We build automation cells for injection-moulding and machining shops, and need a floor-mounted six-axis industrial robot arm for part take-out, machine loading and handling.
It will be sold with our existing control cabinet.

1. Carry 5 kg including the gripper, its centre of mass up to 100 mm in front of the tool face.
2. Reach 940 mm from the vertical base axis to the wrist centre.
3. Turn at least 300° at the base. The three arm axes must reach 200°/s and the three wrist axes 300°/s.
4. Return to a taught point within ±0.05 mm.
5. Weigh no more than 53 kg without the cabinet.
6. The fixed base and its connections must stand within 420 mm front to back and 310 mm across. Our stands have four M12 threads, 305 mm front to back by 245 mm across.
7. Take our grippers: four M5 screws equally spaced on an 84 mm circle, and two opposite 6 mm pins on the same circle, midway between screws.
8. Bring two 7 bar air lines from the base to the elbow.
9. Run from the cabinet's six drive channels at 220 V, with 2,350 W of rated motor power in all. The cabinet's plug is a heavy-duty docking type, size 24 B, with six modules. Emergency stop acts in the cabinet.
10. A power cut must neither drop the load nor lose the axis positions, and neither may routine maintenance of whatever keeps them.
11. Provide mechanical end stops on the three arm axes.
12. Indoor use with dust and splashes: wrist IP54, body IP40.
13. We expect 1,000 a year, in the middle of the market on price.
14. We mill, turn, cut and bend sheet, weld, paint and assemble in house. Regional suppliers offer castings, forgings, extrusions, plastic and rubber mouldings, gears, springs, harnesses and standard drive components.

# The design

**What the load asks of each axis**

1. **Worst pose.** The arm is level and stretched. The payload centre is 230 mm beyond the wrist centre: 130 to the tool face and 100 more. At J5 the payload asks 5 × 9.81 × 0.23 = 11.3 N m, and the wrist's own weight brings this to about 12.8. At J2 the payload alone asks 5 × 9.81 × 1.098 = 54 N m. With the links I estimate 168 N m, to be confirmed by test.

2. **Link lengths.** The shoulder stands 72 mm ahead of the base axis and the upper arm is 425 mm. The forearm runs 425 mm forward from a line 125 mm above J3, so its diagonal is 443 mm. 72 + 425 + 443 = 940 mm.

**Keeping the middle of the joints free for cables**

3. **J1 motor beside the axis.** A motor in line with J1 would block the only path where a harness can turn ±170° without an outside loop. The motor therefore hangs 72 mm behind the axis. It drives a 24 to 72 tooth gear pair and a hollow 27 to 1 reducer, 81 to 1 in all. Five motor cables, two air tubes and an earth lead take about 250 mm² of the 616 mm² in the tube's 28 mm bore.

4. **J4 motor beside the axis.** The same argument holds in the elbow. A 30 to 48 tooth belt drives a hollow 50 to 1 strain wave unit, and the two wrist leads pass through it. A stationary acetal bell keeps them off the turning tube's rim.

5. **Twist.** The free lengths are 0.92 m at J1, 0.72 m at J4 and 0.51 m at J5. The worst twist is 180° / 0.72 m = 250° a metre, on cable rated for 360.

**One cheek, and an arm at its side**

6. **Shoulder.** With the arm central between two cheeks, the 205 mm stack of J2 motor and reducer would stand about 233 mm out to one side. I use one cheek, with the motor on one side and the arm on the other. The motor cover then ends 117 mm from the centre, and the cable clamp on the arm's far face 171 mm. The reducer's output bearing carries the arm. The price is a twist of about 27 N m in the arm, because the load hangs about 129 mm beside it.

7. **Upper arm.** It is 128 mm wide and 56 mm deep, with 7 mm side walls and 6 mm ribs. At J2's 400 N m peak the side walls alone see 400,000 / (121 × 7 × 56) = 8 MPa. Stiffness matters more here than strength.

8. **No balancer.** J2 holds the load at 73% of its 230 N m rating. A spring would add mass and a wearing part.

**A slim wrist without bevel gears**

9. **J5.** A motor in line with J5, behind its reducer, would stand 75 + 108 = 183 mm out from the centre. It lies across the forearm instead, 159 mm behind J5, and a 1 to 1 belt under the side cover keeps that half-width to 101 mm. A ball bearing on a hollow stub axle supports the far side. It floats along the axle, so the reducer alone locates the wrist sideways.

10. **J6.** Shafts and bevel gears through the forearm would add backlash and parts. A 100 W motor fits inside the wrist and straddles the J5 axis, so its weight has little lever.

**Motors and reducers**

| Axis | Needed, N m | Motor × ratio × efficiency | Reducer rating |
|---|---|---|---|
| J1 | acceleration only | 2.39 × 81 × 0.8 = 155 | 150 |
| J2 | 168 | 2.39 × 121 × 0.8 = 231 | 245 |
| J3 | about 65 | 1.27 × 81 × 0.8 = 82 | 80 |
| J4 | 12.8, wrist bent | 0.64 × 80 × 0.7 = 36 | 25 |
| J5 | 12.8 | 0.48 × 50 × 0.7 = 17 | 16 |
| J6 | 4.9, load 100 mm off axis | 0.32 × 51 × 0.7 = 11 | 16 |

11. **Smaller drives fail.** J1's 150 N m reducer would be overloaded at J2. A 400 W motor there gives only 123 N m, and a 100 W motor at J5 gives 11.

12. **J1 acceleration.** I estimate 16 kg m² stretched, so the 300 N m peak gives about 19 rad/s².

13. **Joint screws.** Sixteen M6 on a 110 mm circle hold the arm to J2. At 10 N m each clamps about 8.3 kN, and friction holds 16 × 8,300 × 0.15 × 0.055 = 1,100 N m against the 400 N m peak. The output's pilot centres each link, and a pin in a radial slot sets its angle.

**Stops, stored positions and supply**

14. **Stops.** Polyurethane buffers over steel sleeves meet lugs, a ledge or pads at J1, J2 and J3.

15. **Power cut.** All six motors have spring brakes and multi-turn encoders. A board behind a side hatch takes two lithium cells that back up the encoders. Each has its own fuse and diode on the board, so that one can be changed while the other holds; the model shows the board bare.

16. **One connection.** The socket sits inside the base behind a plate, and the cabinet's plug screws into its window. Two cleats take the pull on the leads. A hood 26 mm deep lets them out downwards and keeps the base short.

**Making it at 1,000 a year**

- **Links and gear case:** A356, gravity die cast and heat treated to T6. Sand cores form the closed rooms, which pressure die casting could not easily give. Milling from solid would waste most of the metal. The castings have 1° of draft and 2 to 3 mm of stock on most machined faces.
- **Covers and hood:** injection-moulded ABS with 2.5 mm walls. Brass sleeves take the screw clamp on the hood and the gasketed covers.
- **Plates and lids:** laser cut, except the 15 mm J1 motor plate, which is milled from bar. The aluminium sheet is painted; the steel motor plates and guide bracket are zinc plated.
- **Tubes, tool flange, axle and sleeves:** turned from bar.
- **J1 gears:** hobbed, case hardened and honed on the flanks, all by a gear supplier.
- **Gaskets and grommets:** die-cut foam and moulded rubber.
- **Bought:** servos, reducers, belts, pulleys, bearing, seals, connectors, cables, clips and screws.

**Assembly and service**

1. Build the J1 drive on the bench and lower it into the base. Fit the socket and clamp the harness through the foot opening.
2. Fit the cable tube and turntable. The screws under the shoulder need a low ratchet.
3. Fit the J2 drive, its cover and the upper arm with its buffers. Lead the harness on, plugs first.
4. Build the elbow with both its drives and screw it to the arm.
5. Fit the forearm, driving its screws through the fork opening, then the wrist and the J5 drive.
6. Plug in the J6 motor outside the wrist, push it in and fit the tool flange.
7. Fit the clips, gaskets, remaining covers, battery and J1 buffer. J1, J2 and J3 are greased before their plugs are covered. Store the zeros at the witness marks.

The J2 cover comes off without disturbing its cable. Changing the J4 belt means unplugging the wrist leads and drawing them back. That also cuts the backup of the J5 and J6 encoders, so their zeros, like J4's with its new belt, must be stored again at the marks.

**Check against the brief**

1. Payload: met on rated torque by calculation, with J2 at 73%, J5 at 80% and J3 at about 81%. The tilting load on the reducers' output bearings is to be tested.
2. Reach: met, 940 mm.
3. Turn and speed: base turn met, 340°. The slowest arm axis is geared for 237°/s and the slowest wrist axis for 337°/s, with J2's motor fastest at 5,385 rpm of 6,000. J2 passes its motor's rated 3,000 rpm at 149°/s and J4 at 225°/s, so loaded speed and heating are to be tested.
4. Repeatability: to be tested. The J1 gear play of 0.06 mm gives 0.06 / 54 / 27 × 1,070 = 0.04 mm at the tool face, before reducer play and flex.
5. Mass: missed. I estimate 57.5 kg, 4.5 over. Before release the link castings and the gear case must lose this, and whatever stronger stops add, through thinner walls and deeper pockets. How far each can go before casting, stiffness and repeatability suffer has to be worked out.
6. Floor space and bolts: met, 370 × 275 mm, on the given pattern.
7. Gripper: met. Four more M5 lie on a 63 mm circle.
8. Air: two 4 mm tubes are fitted; tightness at 7 bar is to be tested. There is no signal line for the gripper.
9. Supply: met, 2,350 W at 220 V through the given plug.
10. Power cut: not shown yet. Brakes and backup are laid out, but the brakes' torque has still to be set against the load, 168 / 121 = 1.4 N m at J2's motor; brake holding and the change of a cell are to be tested.
11. End stops: missed. All three axes have stops, but they are meant for the drives' torque, which is to be tested, not a runaway at full speed. That relies on the cabinet's limits and the brakes. Before release the buffers of all three axes, their screws and the metal that holds and meets them must be made strong enough to stop the loaded arm from full speed. At J1 that is ½ × 16 × 4.14² = 137 J from 237°/s, plus the drive's push; J2 has the same buffer and screw, and turns faster. Their sizes have to be worked out and tested, and will cost some mass and perhaps a few of the 40° of turn to spare. The model does not yet have these stronger stops, nor the lighter link castings and gear case.
12. Sealing: to be tested.
13. Volume and price: the processes suit 1,000 a year; not costed. Pieces and assembly have to be priced against mid-market arms before release.
14. Shop and suppliers: met for the main pieces, with castings, mouldings and gears bought out. Hard anodising, zinc plating, blackening, die-cut foam and the battery board need suppliers beyond those listed.

design.py (build123d, millimetres) builds the pieces and their assembly, and ends with product, the parts list, where each made piece names the folder of its shop programs. Its other words: bodies: what moves as one, the first standing still; joins: how the copies of a body hold; joints: a tree, each at 0 in the pose drawn; couples: gears, screws, belts and cables; cables: drawn only; order: each copy with the way it comes from, and how far; show: about six seconds of the product at work; stands: false if it is held, hung or bolted down; mounted: what a wall, door or bench holds; carries: the load of its use; yearly: how many are made in a year; spec: the ratings, loads, sizes and flows of such a product; drives: what moves each axis; tools: tool points with their payload. Part 1 of 5:

FILE: design.py
"""Six-axis industrial arm, 5 kg at 940 mm, in its calibration pose."""
import math
from functools import cache
from typing import NamedTuple

from build123d import *


# ---------------------------------------------------------------- axes
SHOULDER_X, SHOULDER_Z = 72, 450  # J2 from the foot of J1
ARM_LENGTH, ELBOW_RISE, FOREARM_LENGTH, WRIST_LENGTH = 425, 125, 425, 130
FOREARM_Z = SHOULDER_Z + ARM_LENGTH + ELBOW_RISE
AT_ARM = Pos(SHOULDER_X, 0, SHOULDER_Z)  # origin of the upper arm, on J2
AT_ELBOW = Pos(SHOULDER_X, 0, FOREARM_Z)  # origin of the elbow, on J4 above J3
AT_WRIST = Pos(SHOULDER_X + FOREARM_LENGTH, 0, FOREARM_Z)  # origin of forearm and wrist, where J4, J5 and J6 meet
RANGES = {"J1": (-170, 170), "J2": (-98, 80), "J3": (-80, 95), "J4": (-180, 180), "J5": (-120, 120), "J6": (-360, 360)}

# ---------------------------------------------------------------- shop sizes
DRAFT, STOCK = 1, 3  # castings: degrees from the parting, and metal on faces that are machined
LEAD_IN, FIT, PRESS, GAP = 0.5, 0.04, 0.02, 1  # chamfer of a seat, play or interference of what sits in it, gap between two links
EDGE_BREAK, CAST_EDGE, CAST_ROUND = 0.3, 0.5, 1  # edges that a hand meets: a milled chamfer, a cast chamfer, a cast radius
WALL = 2.5  # of the mouldings
ROOT = WALL / 2  # the least radius of their inside corners
GASKET, GASKET_GAP = 2, 1.3  # closed-cell EPDM foam as cut, and as squeezed
# Headed brass compression limiters take the clamp of the screws through plastic, and set the gaskets' gap
LIMITER, LIMITER_HEAD = {3: (3.2, 5, 7), 4: (4.3, 6, 8)}, 1  # by thread: bore, shank, head; the head's thickness
CORD, GROOVE_DEPTH, GROOVE_WIDTH = 2, 1.5, 2.8  # O-rings and their grooves, ISO 3601
MARK_WIDTH, MARK_DEPTH, MARK_LENGTH = 2, 1, 8  # witness marks
KEY_FIT, PLUG_LENGTH = 0.01, 8  # play of a key in its hub; length of an M10x1 grease plug
PIN_PLAY, PIN_TRAVEL = 0.03, 1  # of a clocking pin in its slot, across and along
PITCH = {3: 0.5, 4: 0.7, 5: 0.8, 6: 1, 8: 1.25, 10: 1}
CLEARANCE = {3: 3.4, 4: 4.5, 5: 5.5, 6: 6.6, 8: 9}
CAP_HEAD = {3: (5.5, 2.5), 4: (7, 3), 5: (8.5, 4), 6: (10, 5), 8: (13, 6)}  # ISO 4762: diameter, key
SUNK_HEAD = 2.24  # ISO 10642: head over thread
UP, DOWN = (Align.CENTER, Align.CENTER, Align.MIN), (Align.CENTER, Align.CENTER, Align.MAX)
WAYS = {"+X": ((1, 0, 0), (0, 1, 0)), "-X": ((-1, 0, 0), (0, -1, 0)), "+Y": ((0, 1, 0), (-1, 0, 0)),
        "-Y": ((0, -1, 0), (1, 0, 0)), "+Z": ((0, 0, 1), (1, 0, 0)), "-Z": ((0, 0, -1), (1, 0, 0))}


def facing(way, x=0, y=0, z=0):
    """The plane of a face that looks that way, upright as seen from outside."""
    return Plane((x, y, z), z_dir=WAYS[way][0], x_dir=WAYS[way][1])


def polar(radius, angle):
    return radius * math.cos(math.radians(angle)), radius * math.sin(math.radians(angle))


def ring(pcd, count, start=0):
    return [polar(pcd / 2, start + 360 * k / count) for k in range(count)]


def corners(width, height):
    return [(u * width / 2, v * height / 2) for u, v in ((1, 1), (-1, 1), (-1, -1), (1, -1))]


class Holes(NamedTuple):
    """Like holes in one face. Tapped ones have the thread's diameter and length."""
    face: Plane
    spots: list
    d: float
    depth: float
    tapped: bool = False

    @property
    def drilled(self):
        return self.depth + 2.5 * PITCH[self.d] if self.tapped else self.depth

    def places(self, lift=0):
        return [self.face.location * Pos(u, v, lift) for u, v in self.spots]


def threads(face, spots, d, depth):
    return Holes(face, spots, d, depth, True)


class Seat(NamedTuple):
    """Round steps sunk in a face: (diameter, depth from the face, has a lead-in). The face is cleaned up to the diameter 'faced'."""
    face: Plane
    faced: float
    steps: tuple = ()


class Mark(NamedTuple):
    """A witness mark: a groove along the face's x."""
    face: Plane
    length: float = MARK_LENGTH


class PinSlot(NamedTuple):
    """A slot along the face's x for a pin that only clocks. It points at the pilot or the pin that locates, so that their distance may scatter."""
    face: Plane
    d: float
    depth: float

    @property
    def floor(self):
        return slot(self.face.offset(-self.depth), self.d + PIN_TRAVEL, self.d + PIN_PLAY)


def pin_slot(face, spot, toward, d, depth):
    at = face.from_local_coords(spot)
    return PinSlot(Plane(at, x_dir=face.from_local_coords(toward) - at, z_dir=face.z_dir), d, depth)


def machine(*features):
    """Cuts holes, slots, seats and marks out of the piece that is being built."""
    for f in features:
        if isinstance(f, Holes):
            with Locations(*f.places()):
                Cylinder(f.d / 2, f.depth, align=DOWN, mode=Mode.SUBTRACT)
                if f.tapped:
                    Cylinder((f.d - PITCH[f.d]) / 2, f.drilled, align=DOWN, mode=Mode.SUBTRACT)
        elif isinstance(f, PinSlot):
            extrude(f.floor, f.depth, mode=Mode.SUBTRACT)
        elif isinstance(f, Mark):
            extrude(slot(f.face.offset(-MARK_DEPTH), f.length + MARK_WIDTH, MARK_WIDTH), 3 * MARK_DEPTH, mode=Mode.SUBTRACT)
        else:
            profile, floor = [(0, 2 * STOCK), (f.faced / 2, 2 * STOCK), (f.faced / 2, 0)], 0
            for d, depth, lead in f.steps:
                profile += [(d / 2 + LEAD_IN, floor), (d / 2, floor - LEAD_IN)] if lead else [(d / 2, floor)]
                floor = -depth
                profile.append((d / 2, floor))
            turn([*profile, (0, floor)], f.face, Mode.SUBTRACT)


def turn(profile, plane=Plane.XY, mode=Mode.ADD):
    """Revolves (radius, height) points about the plane's normal, in the piece that is being built."""
    section = Plane(plane.origin, x_dir=plane.x_dir, z_dir=-plane.y_dir)
    revolve(polygon(section, list(dict.fromkeys(profile))), Axis(plane.origin, plane.z_dir), mode=mode)


def ring_groove(bore, z):
    """Cuts the groove for an O-ring of that bore in the underside, at z, of the piece that is being built."""
    middle = (bore + CORD) / 2
    revolve(panel(Plane.XZ, middle - GROOVE_WIDTH / 2, middle + GROOVE_WIDTH / 2, z, z + GROOVE_DEPTH), mode=Mode.SUBTRACT)


def polygon(plane, points):
    """A sketch through (u, v) or (u, v, corner radius) points."""
    area = sum(a[0] * b[1] - a[1] * b[0] for a, b in zip(points, points[1:] + points[:1]))
    with BuildSketch(plane) as sketch:
        Polygon(*[p[:2] for p in (points if area > 0 else points[::-1])], align=None)
        for u, v, radius in (p for p in points if len(p) == 3):
            fillet(sketch.vertices().sort_by_distance((u, v, 0))[0], radius)
    return sketch.sketch


def panel(plane, u0, u1, v0, v1, radius=0):
    return polygon(plane, [(u, v, radius) if radius else (u, v) for u, v in ((u0, v0), (u1, v0), (u1, v1), (u0, v1))])


def disc(plane, d, spots=((0, 0),)):
    with BuildSketch(plane) as sketch:
        with Locations(*spots):
            Circle(d / 2)
    return sketch.sketch


def slot(plane, length, width):
    with BuildSketch(plane) as sketch:
        SlotOverall(length, width)
    return sketch.sketch


def drafted(sketch, reach, mode=Mode.ADD):
    """Extrudes a sketch on the parting both ways, with a casting's draft."""
    extrude(sketch, reach, both=True, taper=DRAFT, mode=mode)


# ---------------------------------------------------------------- bought drives
# Each lead ends in a slim keyed plug of 2 x 6 contacts, at a pitch of 2.5 or 2, which passes the cable tubes beside the leads that are in already:
# the last one needs a circle of 23 in the J1 tube, bore 28, and of 16.2 in the J4 guide, bore 17
MOTOR_PLUG, WRIST_PLUG, PLUG_CORNER = (17, 9, 14), (13, 8, 10), 2.5  # width, height, length outside the socket
PLUG_NOSE, PLUG_LATCH, SOCKET_LENGTH = (1, 8, 1.5), (4, 3), 16  # the nose's step, length and keyed corner; the latch's width and length


class Servo(NamedTuple):
    """Flanged AC servo with oil seal, brake and encoder. Origin on the flange face, shaft along +z, socket on +y."""
    watts: int
    frame: float
    flange: float
    pilot: float
    pcd: float
    screw: int
    shaft: float
    shaft_length: float
    key: tuple  # DIN 6885: width, depth in the shaft, length
    lengths: tuple  # motor, brake, encoder
    socket: float  # its height
    grams: int
    seal: tuple = ()  # DIN 3760 A, on the shaft's shoulder
    end_screw: int = 0  # thread in the shaft's end
    plug: tuple = MOTOR_PLUG
    socket_on: int = 2  # the encoder, or 1, the brake
    tailward: bool = False  # the socket opens to the tail, not to the flange

    @property
    def spots(self):
        return ring(self.pcd, 4, 45)

    @property
    def mouth(self):
        """The socket's mouth; the lead leaves along its +z."""
        front = -sum(self.lengths[:self.socket_on]) - 2
        return Location((0, (self.frame + self.socket) / 2, front - SOCKET_LENGTH * self.tailward), (0, 180 * self.tailward, 0))


SERVO_750 = Servo(750, 80, 8, 70, 90, 6, 19, 35, (6, 3.5, 22), (74, 32, 24), 14, 2900, (25, 40, 7), 6)
SERVO_400 = Servo(400, 60, 7, 50, 70, 5, 14, 30, (5, 3, 18), (69, 28, 22), 10, 1500, (20, 35, 7), 5)
SERVO_200 = SERVO_400._replace(watts=200, lengths=(50, 28, 22), grams=1150, seal=(), end_screw=0)
SERVO_100 = Servo(100, 40, 5, 30, 46, 3, 8, 25, (2, 1.2, 14), (50, 26, 20), 8, 600, plug=WRIST_PLUG, socket_on=1, tailward=True)
SERVO_150 = SERVO_100._replace(watts=150, lengths=(62, 26, 20), grams=700, socket_on=2)
PILOT_HEIGHT, SHAFT_SHOULDER, KEY_END, SHAFT_THREAD = 2.5, 4, 2, 14


class Reducer(NamedTuple):
    """Closed reducer with output bearing and seal. Origin on the flange's lower face, output along +z."""
    name: str
    od: float
    flange: float
    pcd: float
    count: int
    screw: int
    body: float
    depth: float  # body below the flange
    height: float  # output face
    output: float
    out_spots: list
    out_screw: int
    input: float
    bore: float  # for cables; none if 0
    grams: int
    step: float = 0  # a hollow input shaft stands out of the body by this
    collar: float = 5  # the case stands above its flange by this

    @property
    def spots(self):
        return ring(self.pcd, self.count, 180 / self.count)

    @property
    def dowel(self):
        """Diameter and place of the pin that clocks the next link, between the first two screws."""
        first, second = (Vector(spot) for spot in self.out_spots[:2])
        return max(3, self.out_screw - 1), tuple((first + second).normalized() * first.length)[:2]


def dowel_slot(reducer, face):
    """The radial slot for a reducer's pin, in a link's face that looks at the output; the output's pilot centres the link."""
    d, (u, v) = reducer.dowel
    return pin_slot(face, (u, -v) if face.z_dir.Z else (-u, v), (0, 0), d, d + 2)


FLANGE_PAIRS = [polar(24.5, 90 * k + side * 16) for k in range(4) for side in (-1, 1)]
REDUCER_1 = Reducer("cycloidal reducer 20, hollow, 27 to 1, 150 N m, bore 38", 158, 10, 146, 12, 5, 134, 32, 24, 124, ring(110, 16), 6, 56, 38, 4100, 4)
REDUCER_2 = REDUCER_1._replace(name="cycloidal reducer 25 with input gear, 121 to 1, 245 N m", height=27, input=36, bore=0, grams=4600, step=0, collar=8)
REDUCER_3 = Reducer("cycloidal reducer 8 with input gear, 81 to 1, 80 N m", 121, 8, 113, 12, 4, 102, 18, 22, 96, ring(85, 16), 5, 28, 0, 2000)
REDUCER_4 = Reducer("strain wave reducer, size 20 with hollow input, 50 to 1, 25 N m, cable bore 21", 95, 8, 84, 12, 3, 74, 25.5, 19, 62, ring(46, 8), 4, 34, 21, 1330, 6)
REDUCER_5 = Reducer("strain wave reducer, flat unit 17 with input shaft, 50 to 1, 16 N m", 76, 7, 68, 8, 3, 62, 4, 22, 50, ring(34, 8), 3, 14, 0, 480)
REDUCER_6 = REDUCER_5._replace(name="strain wave reducer, unit 17 with motor flange, 51 to 1, 16 N m", depth=25, output=56, out_spots=FLANGE_PAIRS, input=16, grams=620)
J5_INPUT_LENGTH = 25.5
INPUT_GEAR_SEAT, INPUT_GEAR_TIP = 5, (8, 10)  # J2 and J3: from the motor shaft's end to the head of the screw that draws the gear on; its toothed end is so much thinner, and so long
J6_SET_SCREW_Z = SHAFT_SHOULDER + 4 - REDUCER_6.depth

# ---------------------------------------------------------------- harness
CABLE_D, WRIST_CABLE_D, AIR_D, AIR_BORE, EARTH_D = 8, 6.5, 4, 2.5, 3.4
LEAD_D = {**dict.fromkeys(RANGES, CABLE_D), "J5": WRIST_CABLE_D, "J6": WRIST_CABLE_D, "air 1": AIR_D, "air 2": AIR_D, "earth": EARTH_D}
GRIP = 0.5  # a rubber insert's holes, and a tie's loop, are so much under their leads
# where each lead lies in the trunk through J1, in the two grommets, and in the block on the arm
TRUNK = {**dict(zip(("J2", "J6", "J5", "J4", "J3"), ring(15.4, 5))), "air 1": polar(11.5, 180), "air 2": polar(11.5, -36), "earth": (0, 0)}
BUNDLE = {"J3": (4.5, -3.6), "J4": (-4.5, -3.6), "J5": (-4.3, 4.3), "J6": (4.3, 4.3), "air 1": (-9.7, 1), "air 2": (9.7, 1), "earth": (0, 0.9)}
ON_ARM = {**BUNDLE, "air 1": (-7, -11), "air 2": (7, -11), "earth": (0, -11)}


class Clip(NamedTuple):
    """A P-clip, its legs on z = 0 and its loop's axis along y. Reach and end run from that axis to the screw, on +x, and to the end of the legs."""
    bore: float
    band: float
    width: float
    reach: float
    end: float
    hole: float
    lining: float = 0  # rubber under the band
    run: float = 0  # the lining's straight length
    arc: float = 0  # and how far it goes round

    @property
    def centre(self):
        return self.bore / 2 + self.lining + self.band

    @property
    def legs(self):
        return 2 * self.band + CLIP_GAP


CLIP_BEND, CLIP_GAP, CLIP_RIM, CLIP_LIP = 1.5, 0.2, 1.2, 0.8  # inside the upper leg's bend; between the legs; the lining beside the band, and outside it
TRUNK_CLIP, TRUNK_INSERT = Clip(30, 1, 15, 26, 33.5, 6.4, 1.8, 10.5, 305), 18  # it closes on a rubber insert of that length, which grips each lead
WRIST_CLIP, BAY_CLIP = Clip(6, 0.8, 12, 11.5, 17.5, 5.3, 1.5, 4, 275), Clip(10, 1.2, 10, 13, 18, 4.4)  # the first grips; the second only guides, and its lead turns in it
GROMMET, CABLE_HOLE = (34, 4, 0.5), 28  # the flange of the bundle's grommet: diameter, depth of its seat, squeeze; the hole under it
BOOT = (1.7, 25, 8)  # the grommet's bend relief: wall at the root, how far it stands out of the fitting, length that grips the leads
TUBE_INSERT = (30, 8, 14)  # in the head of the J1 tube: diameter, length, depth of its seat
ARM_BLOCK, SLOT_BLOCK, SLOT_WIDTH = (22, 28.5, 16), (18, 14, 10), 10  # square inserts under the conduit clamp and in the shoulder: width, height, length
TIE, TIE_HEAD = (3.6, 1.2), (6.4, 6.2, 4.6)  # strap: width, thickness
AIR_FITTING, AIR_BOSS = (4.5, 10, 9, 16), (16, 5)  # thread length, body, height of the tube, reach; the boss that it stands on

# ---------------------------------------------------------------- base
BARREL_D, BASE_TOP, BASE_WALL, BASE_BLEND = 260, 283, 6, 4
FOOT_REAR, FOOT_FRONT, FOOT_WIDTH, FOOT_TOP, FOOT_CORNER = -202, 136, 275, 20, 10
FOOT_PAD, FOOT_RELIEF, FOOT_OPENING = 50, 4, 224
FLOOR_LID, FLOOR_LID_SPOTS = (244, 2), ring(235, 6, 30)
FLOOR_BOLTS = (305, 245)  # M12
FLOOR_BOLT_X = -34
BOX_WIDTH, BOX_TOP, BOX_BEVEL = 192, 233, (43, 33)
BUFFER_D, BUFFER_LENGTH = 30, 29
SLEEVE, SLEEVE_COLLAR = (8.5, 15, 20), (18, 2)  # steel core of a buffer: bore, diameter, length
J1_BUFFER_X, J1_BUFFER_LUG = -152, 22
PORT_Z, REAR_WINDOW = 108, (146, 80)
HATCH_X, HATCH_Z, HATCH_SIZE, HATCH_WINDOW = -148, 116, (84, 130, 2), (58, 104)
RATING_X, RATING_Z, RATING_SIZE = -143, 131.5, (92, 75, 1)
PORT_PLATE, HOOD_FLANGE, HOOD_BOX = (170, 126, 6), (158, 108), (158, 80, 26)
# heavy-duty size 24 B docking frames: the socket lies behind the plate, the cabinet's plug is screwed into its window, and the leads leave under the hood
CONNECTOR_CUT, CONNECTOR_FLANGE, CONNECTOR_DEPTH, MODULE_PITCH = (108, 35), (140, 43, 4), 28, 17
PLUG_BODY, PLUG_EAR, PLUG_SPOTS = (105, 33, 20), (14, 3), [(-65, 0), (65, 0)]
HOOD_NOTCH, HOOD_INSERT = 108, (10, 3)  # the insert's length, and its lip behind the wall
NOTCH_LEAN = 4  # degrees: the mould's halves shut on each other along the notch's edges
MODULES = [MODULE_PITCH * (k - 2.5) for k in range(6)]
# two cleats, screwed shut on the plate, take the pull on the cabinet's leads; the jackets end there, and the cores bend into the plug
CLEAT, CLEAT_Y, CLEAT_SQUEEZE = (104, 10, 8), -24.5, 0.8
CLEAT_SCREWS = [2 * MODULE_PITCH * k for k in (-1, 0, 1)]
CLEAT_SPOTS = [(x, CLEAT_Y) for x in CLEAT_SCREWS]
BOARD_SIZE, STANDOFF_D, STANDOFF_LENGTH, STANDOFF_THREAD = (52, 98, 1.6), 4.2, 10, 5.5
BOARD_CORNER, BOARD_HOLE, BOARD_PLUG_AT = 2, 3.2, (13, -28)
CELL_X, CELL_Y = 10, -14  # plus pins of the two AA holders
EARTH_Z, EARTH_BOSS, EARTH_WASHER = 155, (14, 3), (5.3, 10, 0.6)  # behind the rating plate, facing the hatch
TERMINAL, TERMINAL_SLEEVE = (5.3, 9.5, 0.8), (7.3, 10.5, 4.9)  # bore, diameter, thickness; start, length, diameter
HOLDER_PEGS = [(side * CELL_X + u, CELL_Y + v) for side in (-1, 1) for u, v in ((-6, 2.75), (6, 49.25))]
BOARD_SPOTS, HATCH_SPOTS, RATING_SPOTS = corners(43, 89), corners(69, 118), corners(76, 62)
HOOD_SPOTS, PORT_SPOTS, CONNECTOR_SPOTS = corners(141, 96), corners(154, 111), corners(130, 32)

# J1 drive
J1_SEAT_Z = BASE_TOP - 9
CASE_FLANGE, CASE_D, CASE_ROOM, CASE_DECK, CASE_HEIGHT = (242, 12), 216, 186, 16, 67
CASE_PLAY = 0.26  # of its flange in the base
CASE_NOTCH = 92  # in the base's ledge, for the motor to pass
MODULE, PINION_TEETH, GEAR_TEETH, BACKLASH, TOOTH_LEAD = 1.5, 24, 72, 0.03, 1.5  # each gear is thinned by BACKLASH; the ends that meet first are chamfered
J1_MOTOR_X = -MODULE * (PINION_TEETH + GEAR_TEETH) / 2
J1_PLATE, J1_PLATE_EAR = 15, (42, 84)
J1_MOTOR_Z = J1_SEAT_Z - CASE_HEIGHT - J1_PLATE
PINION_LENGTH, PINION_FACE, PINION_HUB, PINION_WAY, PINION_WASHER = 32, 18, 30, 41, (22, 2)
GEAR_LENGTH, GEAR_FACE, GEAR_HUB, GEAR_RECESS = 26, 14, 66, 2
GEAR_Z = J1_SEAT_Z - REDUCER_1.depth - REDUCER_1.step + GEAR_RECESS - GEAR_LENGTH
GEAR_SPOTS = ring(47, 6)
J1_TUBE, J1_TUBE_HEAD, J1_TUBE_SPOTS = (35, CABLE_HOLE, 104), (74.6, 21), ring(56, 4, 45)
J1_TUBE_COLLAR, J1_TUBE_RING, J1_TUBE_LEAD = 10, 5, (1.5, 4)  # its pilot in the reducer, the O-ring's place on it, and the taper that opens the lip seal
J1_SEAL = (35, 52, 7)
CASE_RING = 190  # bore of its O-ring
CASE_SPOTS, J1_PLATE_SPOTS = ring(230, 6, 30), [polar(102.5, a) for a in (0, 48, 96, 142, -142, -96, -48)]
J1_PLATE_PINS, TRUNK_CLIP_Y = [polar(102.5, a) for a in (119, -119)], 72  # the pins set the gears' centres
J1_INLET_AT, J1_OUTLET_AT, J1_OUTLET_WAY = (-66, 56), (0, -30), 6  # grease goes in under the gears, by a nipple that looks at the hatch, and out over the reducer
NIPPLE, NIPPLE_HEAD = (5.5, 11, 8, 45), (4.5, 6, 6.5)  # DIN 71412 B M10x1: thread length, hexagon, its height, lean; where the head starts, its foot, its bead

BASE_HEAD = Seat(facing("+Z", z=BASE_TOP), BARREL_D + 8, ((CASE_FLANGE[0], BASE_TOP - J1_SEAT_Z + CASE_FLANGE[1], True), (CASE_D + 2, 42, False)))
CASE_THREADS = threads(facing("+Z", z=J1_SEAT_Z - CASE_FLANGE[1]), CASE_SPOTS, 6, 12)
J1_BUFFER_THREAD = threads(facing("+Z", J1_BUFFER_X, 0, BASE_TOP), [(0, 0)], 8, J1_BUFFER_LUG + 1)
FLOOR_HOLES = Holes(facing("-Z", FLOOR_BOLT_X), corners(*FLOOR_BOLTS), 13.5, FOOT_TOP + STOCK)
FLOOR_DOWELS = Holes(facing("-Z", FLOOR_BOLT_X), [(130, -104), (-130, 104)], 8, 10)
PORT_FACE = facing("-X", FOOT_REAR, 0, PORT_Z)
PORT_THREADS = threads(PORT_FACE, PORT_SPOTS, 4, BASE_WALL + 1)
AIR_PORTS = threads(PORT_FACE, [(45, 71), (-45, 71)], 6, BASE_WALL + AIR_BOSS[1] + 1)  # the gripper's two air lines start here; blanked as delivered
FLOOR_LID_THREADS = threads(facing("-Z", z=FOOT_RELIEF), FLOOR_LID_SPOTS, 3, 5)
EARTH_THREAD = threads(facing("-Y", HATCH_X, -BOX_WIDTH / 2, EARTH_Z), [(0, 0)], 5, BASE_WALL + EARTH_BOSS[1] + 1)
HATCH_THREADS = threads(facing("+Y", HATCH_X, BOX_WIDTH / 2, HATCH_Z), HATCH_SPOTS, 3, BASE_WALL + 1)
RATING_THREADS = threads(facing("-Y", RATING_X, -BOX_WIDTH / 2, RATING_Z), RATING_SPOTS, 3, BASE_WALL + 1)
BASE_MARK = Mark(Plane((0, BARREL_D / 2, BASE_TOP - MARK_LENGTH / 2), x_dir=(0, 0, 1), z_dir=(0, 1, 0)))
J1_THREADS = threads(Plane.XY, REDUCER_1.spots, REDUCER_1.screw, 11)
CASE_HOLES = Holes(Plane.XY, CASE_SPOTS, CLEARANCE[6], CASE_FLANGE[1])
J1_PLATE_THREADS = threads(facing("-Z", z=-CASE_HEIGHT), J1_PLATE_SPOTS, 5, 10)
CASE_DOWEL = Holes(J1_PLATE_THREADS.face, J1_PLATE_PINS[:1], 4, 6)
CASE_SLOT = pin_slot(CASE_DOWEL.face, *J1_PLATE_PINS[::-1], CASE_DOWEL.d, CASE_DOWEL.depth)
J1_PLATE_DOWELS = Holes(Plane.XY.offset(J1_PLATE), J1_PLATE_PINS, 4, 5)
J1_INLET = threads(facing("-Z", *J1_INLET_AT), [(0, 0)], 10, J1_PLATE + 1)
J1_MOTOR_THREADS = threads(facing("-Z", J1_MOTOR_X), SERVO_750.spots, SERVO_750.screw, 9.5)  # blind, as are all motor threads that face a grease room

# ---------------------------------------------------------------- turntable
TABLE_TOP, TABLE_BOSS, TABLE_BOSS_TOP = 311, 126, 314
J1_OUTPUT_Z = J1_SEAT_Z + REDUCER_1.height
TABLE_POCKETS, TABLE_RIB = (90, 121, TABLE_TOP - 10), 20  # under the disc: radii and roof
TABLE_LUG, LUG_BLEND, LUG_EDGE = (154, 20, 285, 303), 2.5, 1.5  # reach, width, underside, top; at its root, and its tip
SHOULDER_D, SHOULDER_NEAR, SHOULDER_FAR = 176, 10, 89
CHEEK_FAR, CHEEK_FLOOR, CHEEK_PANEL, CHEEK_PAD = 80, 64, 2, 8
SLOPE, RIM = 50, 13  # the cheek's back, from level; width of its rim
CHEEK_ROOT, CHEEK_BLEND, POCKET_BLEND = TABLE_TOP - 10, 30, 5
PAD_EDGE = [(-45, 434), (-20, 429, 12), (12, 372, 90), (89, 350, 8), (89, 290), (111, 290), (111, 460), (-45, 460)]  # round the barrel, and down to the table as a rib
CHEEK_FRONT = ((146, 403), (117, 356, 70), (117, CHEEK_ROOT))
POCKET_FRONT = ((178, 496), (108, 364, 40), (104, CHEEK_ROOT - 5))
RIM_EDGE = ((SHOULDER_NEAR, 505), (-8, 335, 45), (-28, TABLE_TOP - 3))  # y, z of the rims' near edge
J2_BUFFER_R, BUFFER_TIP_Y = 106, 68
J2_LUG = (114, 20, 58)  # reach, width, y of its near end
J2_LEDGE = (-40, 26)  # the rear stop runs out to the barrel's face, under the buffer's sleeve: x of its tip, its height
J2_SEAT_Y, J2_MOTOR_Y, J2_MOTOR_ROOM = 76, 28, 126
J2_CABLE_X, J2_BLOCK_Z = SHOULDER_X - 10, 368  # the J2 cable passes a slot behind the cover's foot, so that the cover comes off without it
CHEEK_HOLE_AT = (-14, 354)
FITTING_D, FITTING_HEIGHT, FITTING_WINDOW, WINDOW_CORNER, WINDOW_MOUTH = 56, 16, (27, 19), 5, 2
FITTING_SPOTS = [polar(20.5, a) for a in (-135, -90, -45)]
PLUG_AT, PLUG_Y, PLUG_BOSS = (88, 353), 28, 22
GREASE_WAY = (12, 34, 39, 50)  # cored from the reducer's room to the plug: width, inner radius, from and to in y
J2_DISC_SPOTS = [polar(82.5, a) for a in (20, 70, 119, -75, -150)]

TABLE_UNDERSIDE = Seat(facing("-Z", z=BASE_TOP + GAP), BARREL_D + 16, ((164, 7, False), (REDUCER_1.output, J1_OUTPUT_Z - BASE_TOP - GAP, True), (75, 36, False)))
TABLE_TOP_SEAT = Seat(facing("+Z", z=TABLE_BOSS_TOP), TABLE_BOSS + 1)
TABLE_HOLES = Holes(facing("-Z", z=J1_OUTPUT_Z), REDUCER_1.out_spots, CLEARANCE[6], TABLE_BOSS_TOP - J1_OUTPUT_Z)
TABLE_DOWEL = dowel_slot(REDUCER_1, TABLE_HOLES.face)
SHOULDER_SEAT = Seat(facing("+Y", SHOULDER_X, SHOULDER_FAR, SHOULDER_Z), SHOULDER_D + 2,
                     ((REDUCER_2.od + 2, SHOULDER_FAR - J2_SEAT_Y, False), (REDUCER_2.body, SHOULDER_FAR - J2_SEAT_Y + REDUCER_2.depth + 1, True), (SERVO_750.pilot, SHOULDER_FAR - J2_MOTOR_Y + 2, False)))
J2_THREADS = threads(facing("+Y", SHOULDER_X, J2_SEAT_Y, SHOULDER_Z), REDUCER_2.spots, REDUCER_2.screw, 12)
J2_MOTOR_SEAT = Seat(facing("-Y", SHOULDER_X, J2_MOTOR_Y, SHOULDER_Z), 110)
J2_MOTOR_THREADS = threads(J2_MOTOR_SEAT.face, SERVO_750.spots, SERVO_750.screw, J1_MOTOR_THREADS.depth)
J2_DISC_THREADS = threads(facing("-Y", SHOULDER_X, SHOULDER_NEAR, SHOULDER_Z), J2_DISC_SPOTS, 3, 8)
CHEEK_FITTING = threads(facing("+Y", CHEEK_HOLE_AT[0], CHEEK_FAR - CHEEK_PANEL, CHEEK_HOLE_AT[1]), FITTING_SPOTS, 4, 15)
CHEEK_GROMMET_SEAT = Seat(CHEEK_FITTING.face, GROMMET[0] + 2, ((*GROMMET[:2], True),))
J2_PLUG = threads(facing("-Y", PLUG_AT[0], PLUG_Y, PLUG_AT[1]), [(0, 0)], 10, 11)
J2_OUTLET = threads(J2_MOTOR_SEAT.face, [(0, 49)], 10, J2_SEAT_Y - REDUCER_2.depth - J2_MOTOR_Y)  # over the motor, under its cover
TABLE_MARKS = (Mark(Plane((0, BARREL_D / 2, BASE_TOP + GAP + MARK_LENGTH / 2), x_dir=(0, 0, 1), z_dir=(0, 1, 0))),
               Mark(facing("+X", SHOULDER_X + SHOULDER_D / 2 - 1, SHOULDER_FAR - MARK_LENGTH / 2, SHOULDER_Z)))

# ---------------------------------------------------------------- upper arm
ARM_WIDTH, ARM_HUB_D, ARM_BLEND, ARM_EDGE = 128, 174, 90, 6
ARM_NEAR, ARM_FAR, ARM_WALL, ARM_SKIN, RIB = 101, 157, 7, 6, 6  # the skin is the far wall
ARM_BACK = ((122, -90), (ARM_FAR, 60, 80), (ARM_FAR, 358, 80), (119, 492))  # y, z of the far face
ARM_GROOVE_R, ARM_GROOVE_DEPTH = 40, 16
ARM_PARTING = ARM_NEAR + CAST_EDGE  # the die parts at the foot of the near face's chamfer
CROSS_RIB_Z, LOWER_RIB, UPPER_RIB = 223, (157, 124), (307, 337)  # slanted ribs: z at the spine and at the wall
J2_HEAD_Y, J3_HEAD_Y, HUB_WEB = 116, 117, 6  # floors under the screw rings; inside the rings the hubs are pocketed to a web
ELBOW_HUB_Y, J3_SEAT_Y, J3_MOTOR_Y = 92, 79, 47
J2_OUTPUT_Y, J3_OUTPUT_Y = J2_SEAT_Y + REDUCER_2.height, J3_SEAT_Y + REDUCER_3.height
ARM_BUFFERS = [(0, J2_BUFFER_R), (-26, ARM_LENGTH - 88), (49, ARM_LENGTH - 80)]
BUFFER_BOSS = 29
CLAMP_SIZE, CLAMP_HAT, CLAMP_SPAN = (124, 16, 2), (26, 12), 96

ARM_LOWER_SEAT = Seat(facing("-Y", y=SHOULDER_FAR + GAP), ARM_HUB_D + 4, ((REDUCER_2.od + 2, 6, False), (REDUCER_2.output, J2_OUTPUT_Y - SHOULDER_FAR - GAP, True),
                                                                             (92, J2_HEAD_Y - HUB_WEB - SHOULDER_FAR - GAP, False)))
ARM_UPPER_SEAT = Seat(facing("-Y", 0, ELBOW_HUB_Y + GAP, ARM_LENGTH), ARM_WIDTH + 4, ((REDUCER_3.output, J3_OUTPUT_Y - ELBOW_HUB_Y - GAP, True), (70, J3_HEAD_Y - HUB_WEB - ELBOW_HUB_Y - GAP, False)))
ARM_LOWER_FLOOR, ARM_UPPER_FLOOR = Seat(facing("+Y", y=J2_HEAD_Y), 137), Seat(facing("+Y", 0, J3_HEAD_Y, ARM_LENGTH), 105)
ARM_LOWER_HOLES = Holes(ARM_LOWER_FLOOR.face, REDUCER_2.out_spots, CLEARANCE[6], J2_HEAD_Y - J2_OUTPUT_Y)
ARM_UPPER_HOLES = Holes(ARM_UPPER_FLOOR.face, REDUCER_3.out_spots, CLEARANCE[5], J3_HEAD_Y - J3_OUTPUT_Y)
ARM_DOWELS = dowel_slot(REDUCER_2, facing("-Y", y=J2_OUTPUT_Y)), dowel_slot(REDUCER_3, facing("-Y", 0, J3_OUTPUT_Y, ARM_LENGTH))
ARM_BUFFER_THREADS = threads(facing("-Y", y=BUFFER_TIP_Y + BUFFER_LENGTH), ARM_BUFFERS, 8, 18)
CLAMP_THREADS = threads(facing("+Y", 0, ARM_FAR, CROSS_RIB_Z), [(-CLAMP_SPAN / 2, 0), (CLAMP_SPAN / 2, 0)], 5, 10)
ARM_EARTH_SEAT = Seat(facing("+Y", 0, ARM_FAR - ARM_GROOVE_DEPTH + 1, UPPER_RIB[0]), EARTH_BOSS[0] + 2)  # a bare pad in the groove, past the clamp that grips its lead
ARM_EARTH_THREAD = threads(ARM_EARTH_SEAT.face, [(0, 0)], 5, 8)
ARM_MARKS = (Mark(facing("+X", ARM_HUB_D / 2, SHOULDER_FAR + GAP + MARK_LENGTH / 2, 0)),
             Mark(facing("-X", -ARM_WIDTH / 2, ELBOW_HUB_Y + GAP + MARK_LENGTH / 2, ARM_LENGTH)))

# ---------------------------------------------------------------- elbow
ELBOW_REAR, ELBOW_FRONT, ELBOW_NEAR, ELBOW_FAR, ELBOW_HEIGHT, ELBOW_CORNER, ELBOW_WALL = -77, 67, -93, 75, 126, 14, 6
ELBOW_MID = (ELBOW_NEAR + ELBOW_FAR) / 2
BRACKET_NEAR, J3_RECESS_D, J3_RECESS_Y = 37, 122, 48
BRACKET_SWEEP = ((BRACKET_NEAR, -61.5, 65), (-30, -61.5))  # y, z of its near edge, which sweeps into the box
J3_RECESS_TOP, J3_RECESS_CORNER = 61, 12
J3_STOP, J3_STOP_LEANS = (8, 64, 91, 0.5), (25, 12)  # pads that meet the arm's buffers over their sleeves: half the face, from and to in y, degrees past the range; front and rear
NECK_D, J4_SEAT_X = 110, 81
ELBOW_COVER, ELBOW_COVER_BEVEL, ELBOW_COVER_SPOTS = (165, 123, 29.5, 12.5, 7), 11, corners(147, 105)  # width, height, depth, corner and edge radius
ELBOW_PADS, ELBOW_PAD = [(20, 48), (26, -45)], (22, 4.5)
BLANK_AT, BLANK_SIZE = (48, -9), (22, 42, 1)
ELBOW_HOLE_X = -14
J3_DISC_D, J3_DISC_SPOTS = 120, [polar(54, a) for a in (15, -90, 165)]
J3_PAD, FITTING_BOSS = (64, 14), (52, 3)  # under the motor: side and corner radius; inside the wall, for the fitting's threads
J3_CABLE_WAY = ((47, -50), (47, -92), (57, -92), (57, -72), (66, -66), (66, -50)), 50  # cored from the box to under the J3 cover, and wide enough for the plug: y and z, width

# toothed belts, HTD 3M, 9 wide
BELT_PITCH, BELT_WIDTH, BELT_LAND, BELT_BACK, BELT_TOOTH = 3, 9, 0.38, 0.8, 1.2
PULLEY_WIDTH, PULLEY_RIM, PULLEY_HUB = 12.7, 1.2, 7.5
J4_TEETH, J4_CENTRES, J5_TEETH, J5_CENTRES = (48, 30), 53.3, (24, 24), 159  # belts of 225 and 390
J4_PLATE, J4_PLATE_CORNER, J4_MOTOR_X, J4_PLATE_SPOTS = (62, 98, 5), 15, 14.5, corners(18, 82)
J4_INPUT_X = J4_SEAT_X - REDUCER_4.depth - REDUCER_4.step
J4_PULLEY_SPOTS, J4_PULLEY_HUB = ring(27.5, 6), 4
J4_TUBE, J4_TUBE_HEAD = (20, 18, 76), (37.9, 3)
J4_TUBE_RECESS = 38  # in the forearm, for the tube's head and the O-ring on its rim
SLOT_TRAVEL = 3
# a bell-mouthed guide that stands still carries the wrist's leads, and keeps them off the rim of the turning tube
GUIDE_D, GUIDE_BORE, GUIDE_BELL, GUIDE_SPIGOT, GUIDE_SPOTS = 38, 17, (20, 16), 21, ring(29, 2, 90)  # the bell's radius and length
GUIDE_BRACKET, BRACKET_LEG = (21, 2), 16  # half the width round the guide, and thickness; the legs lie under the J4 plate's screws
GUIDE_X, J4_TUBE_END = J4_MOTOR_X - GUIDE_BRACKET[1], J4_SEAT_X + REDUCER_4.height - J4_TUBE[2]

ELBOW_J3_SEAT = Seat(facing("+Y", 0, ELBOW_HUB_Y, -ELBOW_RISE), 2 * ELBOW_FRONT + 6,
                     ((REDUCER_3.od + 2, ELBOW_HUB_Y - J3_SEAT_Y, False), (REDUCER_3.body, ELBOW_HUB_Y - J3_SEAT_Y + REDUCER_3.depth + 1, True), (SERVO_400.pilot, ELBOW_HUB_Y - J3_MOTOR_Y + 3, False)))
J3_THREADS = threads(facing("+Y", 0, J3_SEAT_Y, -ELBOW_RISE), REDUCER_3.spots, REDUCER_3.screw, 10)
J3_MOTOR_SEAT = Seat(facing("-Y", 0, J3_MOTOR_Y, -ELBOW_RISE), 84)
J3_MOTOR_THREADS = threads(J3_MOTOR_SEAT.face, SERVO_400.spots, SERVO_400.screw, 8.5)
J3_DISC_THREADS = threads(facing("-Y", 0, J3_RECESS_Y, -ELBOW_RISE), J3_DISC_SPOTS, 3, 6)
J3_PLUGS = threads(J3_DISC_THREADS.face, [(-40, 0), (40, 0)], 10, J3_SEAT_Y - REDUCER_3.depth - J3_RECESS_Y)  # grease inlet and outlet, under the cover
ELBOW_J4_SEAT = Seat(facing("+X", J4_SEAT_X), NECK_D + 4, ((REDUCER_4.body, 32, True),))
J4_THREADS = threads(ELBOW_J4_SEAT.face, REDUCER_4.spots, REDUCER_4.screw, 8)
J4_PLATE_THREADS = threads(facing("-X", J4_MOTOR_X + J4_PLATE[2], -J4_CENTRES), J4_PLATE_SPOTS, 5, 10)
ELBOW_COVER_THREADS = threads(facing("-X", ELBOW_REAR, ELBOW_MID), ELBOW_COVER_SPOTS, 4, 10)
ELBOW_FITTING = threads(facing("+Y", ELBOW_HOLE_X, ELBOW_FAR - 1.5), FITTING_SPOTS, 4, 8)
ELBOW_FITTING_SEAT = Seat(ELBOW_FITTING.face, FITTING_D + 1, ((*GROMMET[:2], True), (CABLE_HOLE, ELBOW_WALL + FITTING_BOSS[1], False)))
ELBOW_SIDE_THREADS = threads(facing("-Y", 22, ELBOW_NEAR, 3), [(0, -13.5), (0, 13.5)], 5, ELBOW_WALL + 1)  # for the user's valves; blanked
ELBOW_PAD_THREADS = threads(Plane.XY.offset(ELBOW_HEIGHT / 2 + ELBOW_PAD[1]), ELBOW_PADS, 5, 6)
AIR_OUTLETS = threads(facing("+Z", *BLANK_AT, ELBOW_HEIGHT / 2 - 2), [(-3, -10), (-3, 10)], 6, ELBOW_WALL - 2 + AIR_BOSS[1] + 1)  # under the blank, which peels off
ELBOW_MARK, NECK_MARK = Mark(facing("-X", -ELBOW_FRONT, ELBOW_HUB_Y - MARK_LENGTH / 2, -ELBOW_RISE)), Mark(facing("-Y", J4_SEAT_X, -NECK_D / 2))

# ---------------------------------------------------------------- forearm
HUB_X = J4_SEAT_X + GAP - FOREARM_LENGTH
J4_OUTPUT_X = HUB_X - GAP + REDUCER_4.height
HUB_WALL, HUB_END, WAIST_X, WAIST_D, NECK_BORE = 10, -294, -281, 90, 80
FORK_REAR, FORK_FLOOR, FORK_WIDTH, FORK_GAP, FORK_HEIGHT, FORK_WALL, FORK_CORNER = -244, -88, 160, 114, 98, 7, 10.5
NECK_BLEND = 10
CHEEK_RIM, BAY_CORNER, FORK_SKIN = 10.5, 8.5, 5  # the skin is the top, bottom and end walls
BAY_Y = FORK_GAP / 2 + FORK_WALL  # floor of the belt and cable bays
BAY_WINDOW, FAR_WINDOW_REAR = (64, 48), -224  # round the J5 motor; on the far side it runs back to let the leads up into the bay
FORK_OPENING, LID_SIZE, LID_SPOTS = 68, (88, 84, 3), corners(72, 68)
LID_RING, LID_BOSS = 72, (12, 10)  # bore of its O-ring; width and depth of the bosses for its blind threads
FORK_PAD = (-222, -186, -26, 14, 1.5)  # x, y and height of the pad on top
SIDE_COVER_DEPTH, SIDE_COVER_BEVEL, SIDE_COVER_EDGE, SCREW_INSET = 19.5, 10, 5, 6.5
SCREW_Z = FORK_HEIGHT / 2 - SCREW_INSET
SIDE_SPOTS = [(SCREW_Z, 0), (FORK_FLOOR, SCREW_Z), (FORK_FLOOR, -SCREW_Z), (FORK_REAR + SCREW_INSET, SCREW_Z), (FORK_REAR + SCREW_INSET, -SCREW_Z)]
J5_PLATE, J5_PLATE_SPOTS = (92, 66, 4), corners(76, 50)
J5_PULLEY_Y, BAY_CLIP_X, WRIST_CLIP_X, WRIST_CLIP_Z = -76.5, -100, -184, 31
BEARING = (40, 52, 7)  # 61808-2RS
STUB_FLANGE, STUB_PILOT, STUB_BORE, STUB_BUSH, STUB_SPOTS = (66, 4), 44, 26, (32, 1.5), ring(55, 4, 45)
STUB_FLOAT, BARB = 0.5, 0.4  # the J5 reducer alone locates the wrist, and the bearing floats on the stub; the cable bush's barb

HUB_SEAT = Seat(facing("-X", HUB_X), NECK_D + 4, ((REDUCER_4.od + 3, 13, False), (REDUCER_4.output, J4_OUTPUT_X - HUB_X, True),
                                                  (J4_TUBE_RECESS, J4_OUTPUT_X - HUB_X + J4_TUBE_HEAD[1], False), (34, 32, False)))
HUB_BACK_SEAT = Seat(facing("+X", J4_OUTPUT_X + HUB_WALL), 55)
HUB_HOLES = Holes(facing("-X", J4_OUTPUT_X), REDUCER_4.out_spots, CLEARANCE[4], HUB_WALL)
HUB_DOWEL = dowel_slot(REDUCER_4, HUB_HOLES.face)
BAY_CLIP_THREAD = threads(facing("+Y", BAY_CLIP_X, BAY_Y, -BAY_CLIP.reach), [(0, 0)], 4, FORK_WALL + 1)
WRIST_CLIP_THREADS = threads(facing("+Y", WRIST_CLIP_X, BAY_Y), [(0, WRIST_CLIP_Z), (0, -WRIST_CLIP_Z)], 5, FORK_WALL + 1)
J5_SEAT = Seat(facing("-Y", y=-BAY_Y), REDUCER_5.od, ((REDUCER_5.body, FORK_WALL + 1, True),))
J5_THREADS = threads(J5_SEAT.face, REDUCER_5.spots, REDUCER_5.screw, FORK_WALL + 1)
J5_PLATE_THREADS = threads(facing("-Y", -J5_CENTRES, -BAY_Y), J5_PLATE_SPOTS, 4, FORK_WALL + 1)
STUB_SEAT = Seat(facing("+Y", y=BAY_Y), STUB_FLANGE[0], ((STUB_PILOT, FORK_WALL + 1, True),))
STUB_THREADS = threads(STUB_SEAT.face, STUB_SPOTS, 4, FORK_WALL + 1)
NEAR_COVER_THREADS = threads(facing("-Y", y=-FORK_WIDTH / 2), SIDE_SPOTS, 4, 9)
FAR_COVER_THREADS = threads(Plane((0, FORK_WIDTH / 2, 0), x_dir=(1, 0, 0), z_dir=(0, 1, 0)), SIDE_SPOTS, 4, 9)
LID_THREADS = threads(facing("+X", FORK_FLOOR), LID_SPOTS, 3, 6)
HUB_MARK = Mark(facing("-Y", HUB_X + MARK_LENGTH / 2, -NECK_D / 2))
FORK_MARK = Mark(Plane((0, -(FORK_GAP + MARK_LENGTH) / 2, FORK_HEIGHT / 2), x_dir=(0, 1, 0), z_dir=(0, 0, 1)))  # J5's zero, with TRUNNION_MARK

# ---------------------------------------------------------------- wrist and flange
WRIST_TAIL, WRIST_FRONT, WRIST_BOX, WRIST_EDGE, WRIST_WALL = -49, 50, 94, 8, 6
WRIST_D, TRUNNION_D, TRUNNION_Y, TRUNNION_BLEND, BARREL_BLEND = 96, 92, FORK_GAP / 2 - GAP, 4, 10
FLANGE_LENGTH, FLANGE_WALL, FLANGE_SINK = 17, 10, 6
WRIST_END = WRIST_LENGTH - FLANGE_LENGTH - GAP
J6_SEAT_X = WRIST_LENGTH - FLANGE_WALL - REDUCER_6.height
J5_OUTPUT_Y = -BAY_Y - REDUCER_5.flange + REDUCER_5.height
J5_HEAD_Y = J5_OUTPUT_Y + 8
TAIL_OPENING, CAP_SIZE, CAP_SPOTS = 68, (92, 92, 9, 7, 4), corners(77, 77)
TOOL_SPOTS, TOOL_PINS = [*ring(84, 4, 45), *ring(63, 4, 45)], ring(84, 2, 90)  # a tool is located by two pins of 6

WRIST_DRIVE_SEAT = Seat(facing("-Y", y=-TRUNNION_Y), TRUNNION_D + 2, ((REDUCER_5.output, TRUNNION_Y + J5_OUTPUT_Y, True),))
WRIST_HOLES = Holes(facing("-Y", y=J5_OUTPUT_Y), REDUCER_5.out_spots, CLEARANCE[3], J5_HEAD_Y - J5_OUTPUT_Y)
WRIST_DOWEL = dowel_slot(REDUCER_5, WRIST_HOLES.face)

WRIST_BEARING_SEAT = Seat(facing("+Y", y=TRUNNION_Y), TRUNNION_D + 2, ((BEARING[1] - PRESS, BEARING[2], True), (BEARING[1] - 3, 18, False)))
WRIST_INNER_SEAT = Seat(facing("+Y", y=J5_HEAD_Y), 44)
WRIST_J6_SEAT = Seat(facing("+X", WRIST_END), WRIST_D + 4, ((REDUCER_6.od + 2, WRIST_END - J6_SEAT_X, False), (REDUCER_6.body, 32, True)))
J6_THREADS = threads(facing("+X", J6_SEAT_X), REDUCER_6.spots, REDUCER_6.screw, 8)
CAP_THREADS = threads(facing("-X", WRIST_TAIL), CAP_SPOTS, 3, 7)
WRIST_MARK = Mark(facing("-Y", WRIST_END - 9, -WRIST_D / 2), 18)
TRUNNION_MARK = Mark(Plane((0, MARK_LENGTH / 2 - TRUNNION_Y - GAP, TRUNNION_D / 2), x_dir=(0, 1, 0), z_dir=(0, 0, 1)))
TOOL_THREADS = threads(facing("+Z", z=FLANGE_LENGTH), TOOL_SPOTS, 5, 10)
TOOL_DOWELS = Holes(TOOL_THREADS.face, TOOL_PINS, 6, 8)
FLANGE_HOLES = Holes(TOOL_THREADS.face, FLANGE_PAIRS, CLEARANCE[3], FLANGE_WALL)
FLANGE_SINKS = Holes(TOOL_THREADS.face, FLANGE_PAIRS, 6, FLANGE_SINK)
FLANGE_DOWEL = dowel_slot(REDUCER_6, facing("-Z", z=FLANGE_LENGTH - FLANGE_WALL))
FLANGE_MARK = Mark(Plane((-WRIST_D / 2, 0, FLANGE_LENGTH / 2), x_dir=(0, 0, 1), z_dir=(-1, 0, 0)), FLANGE_LENGTH)

# ---------------------------------------------------------------- motor covers: outline at the foot, length, edge radius
DISC, DISC_PLAY = 3, 0.4
J2_COVER = [(50, 53, 9), (-50, 53, 9), (-50, -47, 9), (-25, -47, 5), (-25, -68, 9), (25, -68, 9), (25, -47, 5), (50, -47, 9)], 127, 4
J3_COVER = [(37.5, 48, 6.5), (-37.5, 48, 6.5), (-37.5, -38, 6.5), (37.5, -38, 6.5)], 142, 3
J3_DISC_TOP, J2_COVER_BLEND, SHELL_CORNER = 48, 3.5, 4.5  # the last for the hood and the hump
J2_CORE_FLARE = 30  # degrees, inside the J2 cover's plinth
J3_HUMP = (58, 24)  # on the J3 cover, inside the recess, where the cable bends in: width and length
NOTCH_PLAY, SIDE_COVER_CORNER, COVER_INSET = 2.5, 3, WALL + ROOT
COVER_GRIP, HOOD_GRIP, FITTING_GRIP, HOOD_BOSS = {3: 4, 4: 8}, 3.5, 10, 10  # the limiters' lengths under the head, a cover's by its thread
COVER_EAR = {screw: grip - GASKET_GAP for screw, grip in COVER_GRIP.items()}

# ---------------------------------------------------------------- holes of the small pieces
FITTING_HOLES = Holes(Plane.XY.offset(FITTING_HEIGHT), FITTING_SPOTS, LIMITER[4][1], FITTING_HEIGHT)
FITTING_SINKS = FITTING_HOLES._replace(d=LIMITER[4][2] + 0.2, depth=FITTING_HEIGHT - FITTING_GRIP)
GUIDE_THREADS = threads(facing("-Z"), GUIDE_SPOTS, 3, 7.5)
CLEAT_HOLES = Holes(Plane.XY.offset(CLEAT[2]), [(x, 0) for x in CLEAT_SCREWS], CLEARANCE[4], CLEAT[2])
J1_PILOT = Seat(J1_MOTOR_THREADS.face, SERVO_750.pilot + 2, ((SERVO_750.pilot, PILOT_HEIGHT + 1, True), (PINION_WAY, J1_PLATE + 0.5, False)))
J1_SEAL_SEAT = Seat(Plane.XY.offset(J1_PLATE), J1_SEAL[1] + 2, ((J1_SEAL[1], J1_SEAL[2] + LEAD_IN, True), (J1_TUBE[0] + 5, J1_PLATE + 0.5, False)))
J1_PLATE_HOLES = Holes(facing("-Z"), J1_PLATE_SPOTS, CLEARANCE[5], J1_PLATE)
TRUNK_CLIP_THREAD = threads(facing("-Z", 0, TRUNK_CLIP_Y - TRUNK_CLIP.reach), [(0, 0)], 6, J1_MOTOR_THREADS.depth)
GEAR_HOLES = Holes(facing("-Z"), GEAR_SPOTS, CLEARANCE[4], GEAR_LENGTH)
J1_TUBE_HOLES = Holes(Plane.XY.offset(J1_TUBE_HEAD[1]), J1_TUBE_SPOTS, CLEARANCE[4], J1_TUBE_HEAD[1])
J1_TUBE_SINKS = J1_TUBE_HOLES._replace(d=8, depth=12)
J1_OUTLET = threads(J1_TUBE_HOLES.face, [J1_OUTLET_AT], 10, PLUG_LENGTH + 2)
J1_OUTLET_HOLE = Holes(J1_TUBE_HOLES.face, [J1_OUTLET_AT], J1_OUTLET_WAY, J1_TUBE_HEAD[1])
STUB_HOLES = Holes(Plane.XY.offset(STUB_FLANGE[1]), STUB_SPOTS, CLEARANCE[4], STUB_FLANGE[1])

# threads in the bought reducers
J6_MOTOR_THREADS = threads(facing("-Z", z=-REDUCER_6.depth), SERVO_100.spots, SERVO_100.screw, 7)
OUTPUT_THREADS = {r.name: [threads(Plane.XY.offset(r.height), r.out_spots, r.out_screw, r.out_screw + 5)]
                  for r in (REDUCER_1, REDUCER_2, REDUCER_3, REDUCER_4, REDUCER_5, REDUCER_6)}
OUTPUT_THREADS[REDUCER_1.name].append(threads(Plane.XY.offset(REDUCER_1.height), J1_TUBE_SPOTS, 4, 9))
INPUT_THREADS = {r.name: threads(facing("-Z", z=-r.depth - r.step), spots, d, depth) for r, spots, d, depth in ((REDUCER_1, GEAR_SPOTS, 4, 9), (REDUCER_4, J4_PULLEY_SPOTS, 3, 4.5))}
J6_SET_THREAD = threads(facing("+Y", 0, REDUCER_6.input / 2, J6_SET_SCREW_Z), [(0, 0)], 4, (REDUCER_6.input - SERVO_100.shaft) / 2)
J6_ACCESS_THREAD = threads(facing("-X", -REDUCER_6.body / 2, 0, J6_SET_SCREW_Z), [(0, 0)], 6, 8)  # a plug shuts the way to the set screw, and keeps the grease in
J5_KEY_AT = Location((0, 0, SERVO_100.shaft_length - J5_INPUT_LENGTH), (180, 0, 0))


# ================================================================ castings: skin and cored room, then the machined piece
def box_side(inset=0):
    """The rear box seen from the side."""
    rear, top = FOOT_REAR + (inset or -STOCK - 1), BOX_TOP - inset
    low = 12 if inset else 10
    return polygon(Plane.XZ, [(rear, low), (rear, top - BOX_BEVEL[1] + inset / 3, 4), (rear + BOX_BEVEL[0] + 3 - inset / 2, top, 4), (-60, top), (-60, low)])


@cache
def base_skin():
    r, flare, edge = BARREL_D / 2, 5, FOOT_TOP + 2.4
    with BuildPart() as lug:
        drafted(panel(Plane.XZ, FOOT_REAR, -r / 2, BASE_TOP - J1_BUFFER_LUG, BASE_TOP + STOCK - 0.5), BUFFER_D)
        with BuildSketch():
            SlotCenterPoint((J1_BUFFER_X + 20, 0), (J1_BUFFER_X, 0), BUFFER_D + 1)
        extrude(amount=2 * BASE_TOP, mode=Mode.INTERSECT)
        fillet(lug.edges().filter_by(lambda e: (e @ 0.5).Z < BASE_TOP - J1_BUFFER_LUG + 1 and abs((e @ 0.5).Y) > 1 and (e @ 0.5).X < J1_BUFFER_X + 20), CAST_ROUND)
    with BuildPart() as base:
        drafted(panel(Plane.XZ, FOOT_REAR - STOCK - 1, FOOT_FRONT, -STOCK - 1.5, edge), FOOT_WIDTH / 2)
        fillet(base.edges().filter_by(Axis.Z).filter_by(lambda e: abs(e.center().Y) > r), FOOT_CORNER + 2)
        fillet(base.edges().filter_by(lambda e: min(v.Z for v in e.vertices()) > FOOT_TOP - 1 and abs((e @ 0.5).Y) > 1), CAST_ROUND)
        drafted(box_side(), BOX_WIDTH / 2)
        fillet(base.edges().filter_by(lambda e: abs(abs(e.center().Y) - BOX_WIDTH / 2) < 0.01 and e.center().Z > 195 and e.center().X < -70), 2)
        turn([(0, 10), (r + flare, 10), (r + flare, FOOT_TOP - 1), (r, FOOT_TOP - 1 + 2 * flare, 8), (r, BASE_TOP + STOCK), (0, BASE_TOP + STOCK + 2.5)])
        fillet(base.edges().filter_by(lambda e: abs(math.hypot((e @ 0.5).X, (e @ 0.5).Y) - r) < 0.01 and (e @ 0.5).X < -60 and 40 < (e @ 0.5).Z < BOX_TOP + STOCK), BASE_BLEND)
        add(lug.part)
        for side in (-1, 1):  # the box's blend into the foot
            y, z = side * (BOX_WIDTH / 2 - 0.2), edge - BOX_WIDTH / 2 * math.tan(math.radians(DRAFT)) - 0.2
            out, back = y + side * (BASE_BLEND + 1), y - side
            extrude(polygon(Plane.YZ.offset(FOOT_REAR - 1), [(y, z, BASE_BLEND), (out, z), (out, z - 1), (back, z - 1), (back, z + 2 * BASE_BLEND), (y, z + 2 * BASE_BLEND)]), -FOOT_REAR - r * 2 / 3)
    return base.part


@cache
def base_room():
    r, head, ledge, shelf, wall = BARREL_D / 2 - BASE_WALL, CASE_FLANGE[0] / 2 - STOCK, CASE_D / 2 - 2, J1_SEAT_Z - CASE_FLANGE[1] / 2, BASE_WALL
    with BuildPart() as room:
        turn([(0, -25), (FOOT_OPENING / 2, -25), (FOOT_OPENING / 2, 14), (r, 26, 8), (r, shelf - 36, 8), (ledge, shelf - 20), (ledge, shelf),
              (head, shelf), (head, BASE_TOP + 25), (0, BASE_TOP + 25)])
        extrude(box_side(wall), BOX_WIDTH / 2 - wall, both=True)
        extrude(disc(EARTH_THREAD.face, EARTH_BOSS[0]), -wall - EARTH_BOSS[1], mode=Mode.SUBTRACT)
        extrude(disc(PORT_FACE, AIR_BOSS[0], AIR_PORTS.spots), -wall - AIR_BOSS[1], mode=Mode.SUBTRACT)
        extrude(panel(PORT_FACE.offset(25), *span(REAR_WINDOW), 8), -25 - 2 * wall)
        extrude(panel(HATCH_THREADS.face.offset(20), *span(HATCH_WINDOW), 8), -20 - 2 * wall)
        with BuildSketch(Plane.XY.offset(215)):
            Circle(head + 2)
            with Locations((-r, 0)):
                Rectangle(r, CASE_NOTCH, mode=Mode.INTERSECT)
        extrude(amount=shelf - 207)
    return room.part


def span(size):
    """A rectangle's limits about its middle."""
    return -size[0] / 2, size[0] / 2, -size[1] / 2, size[1] / 2
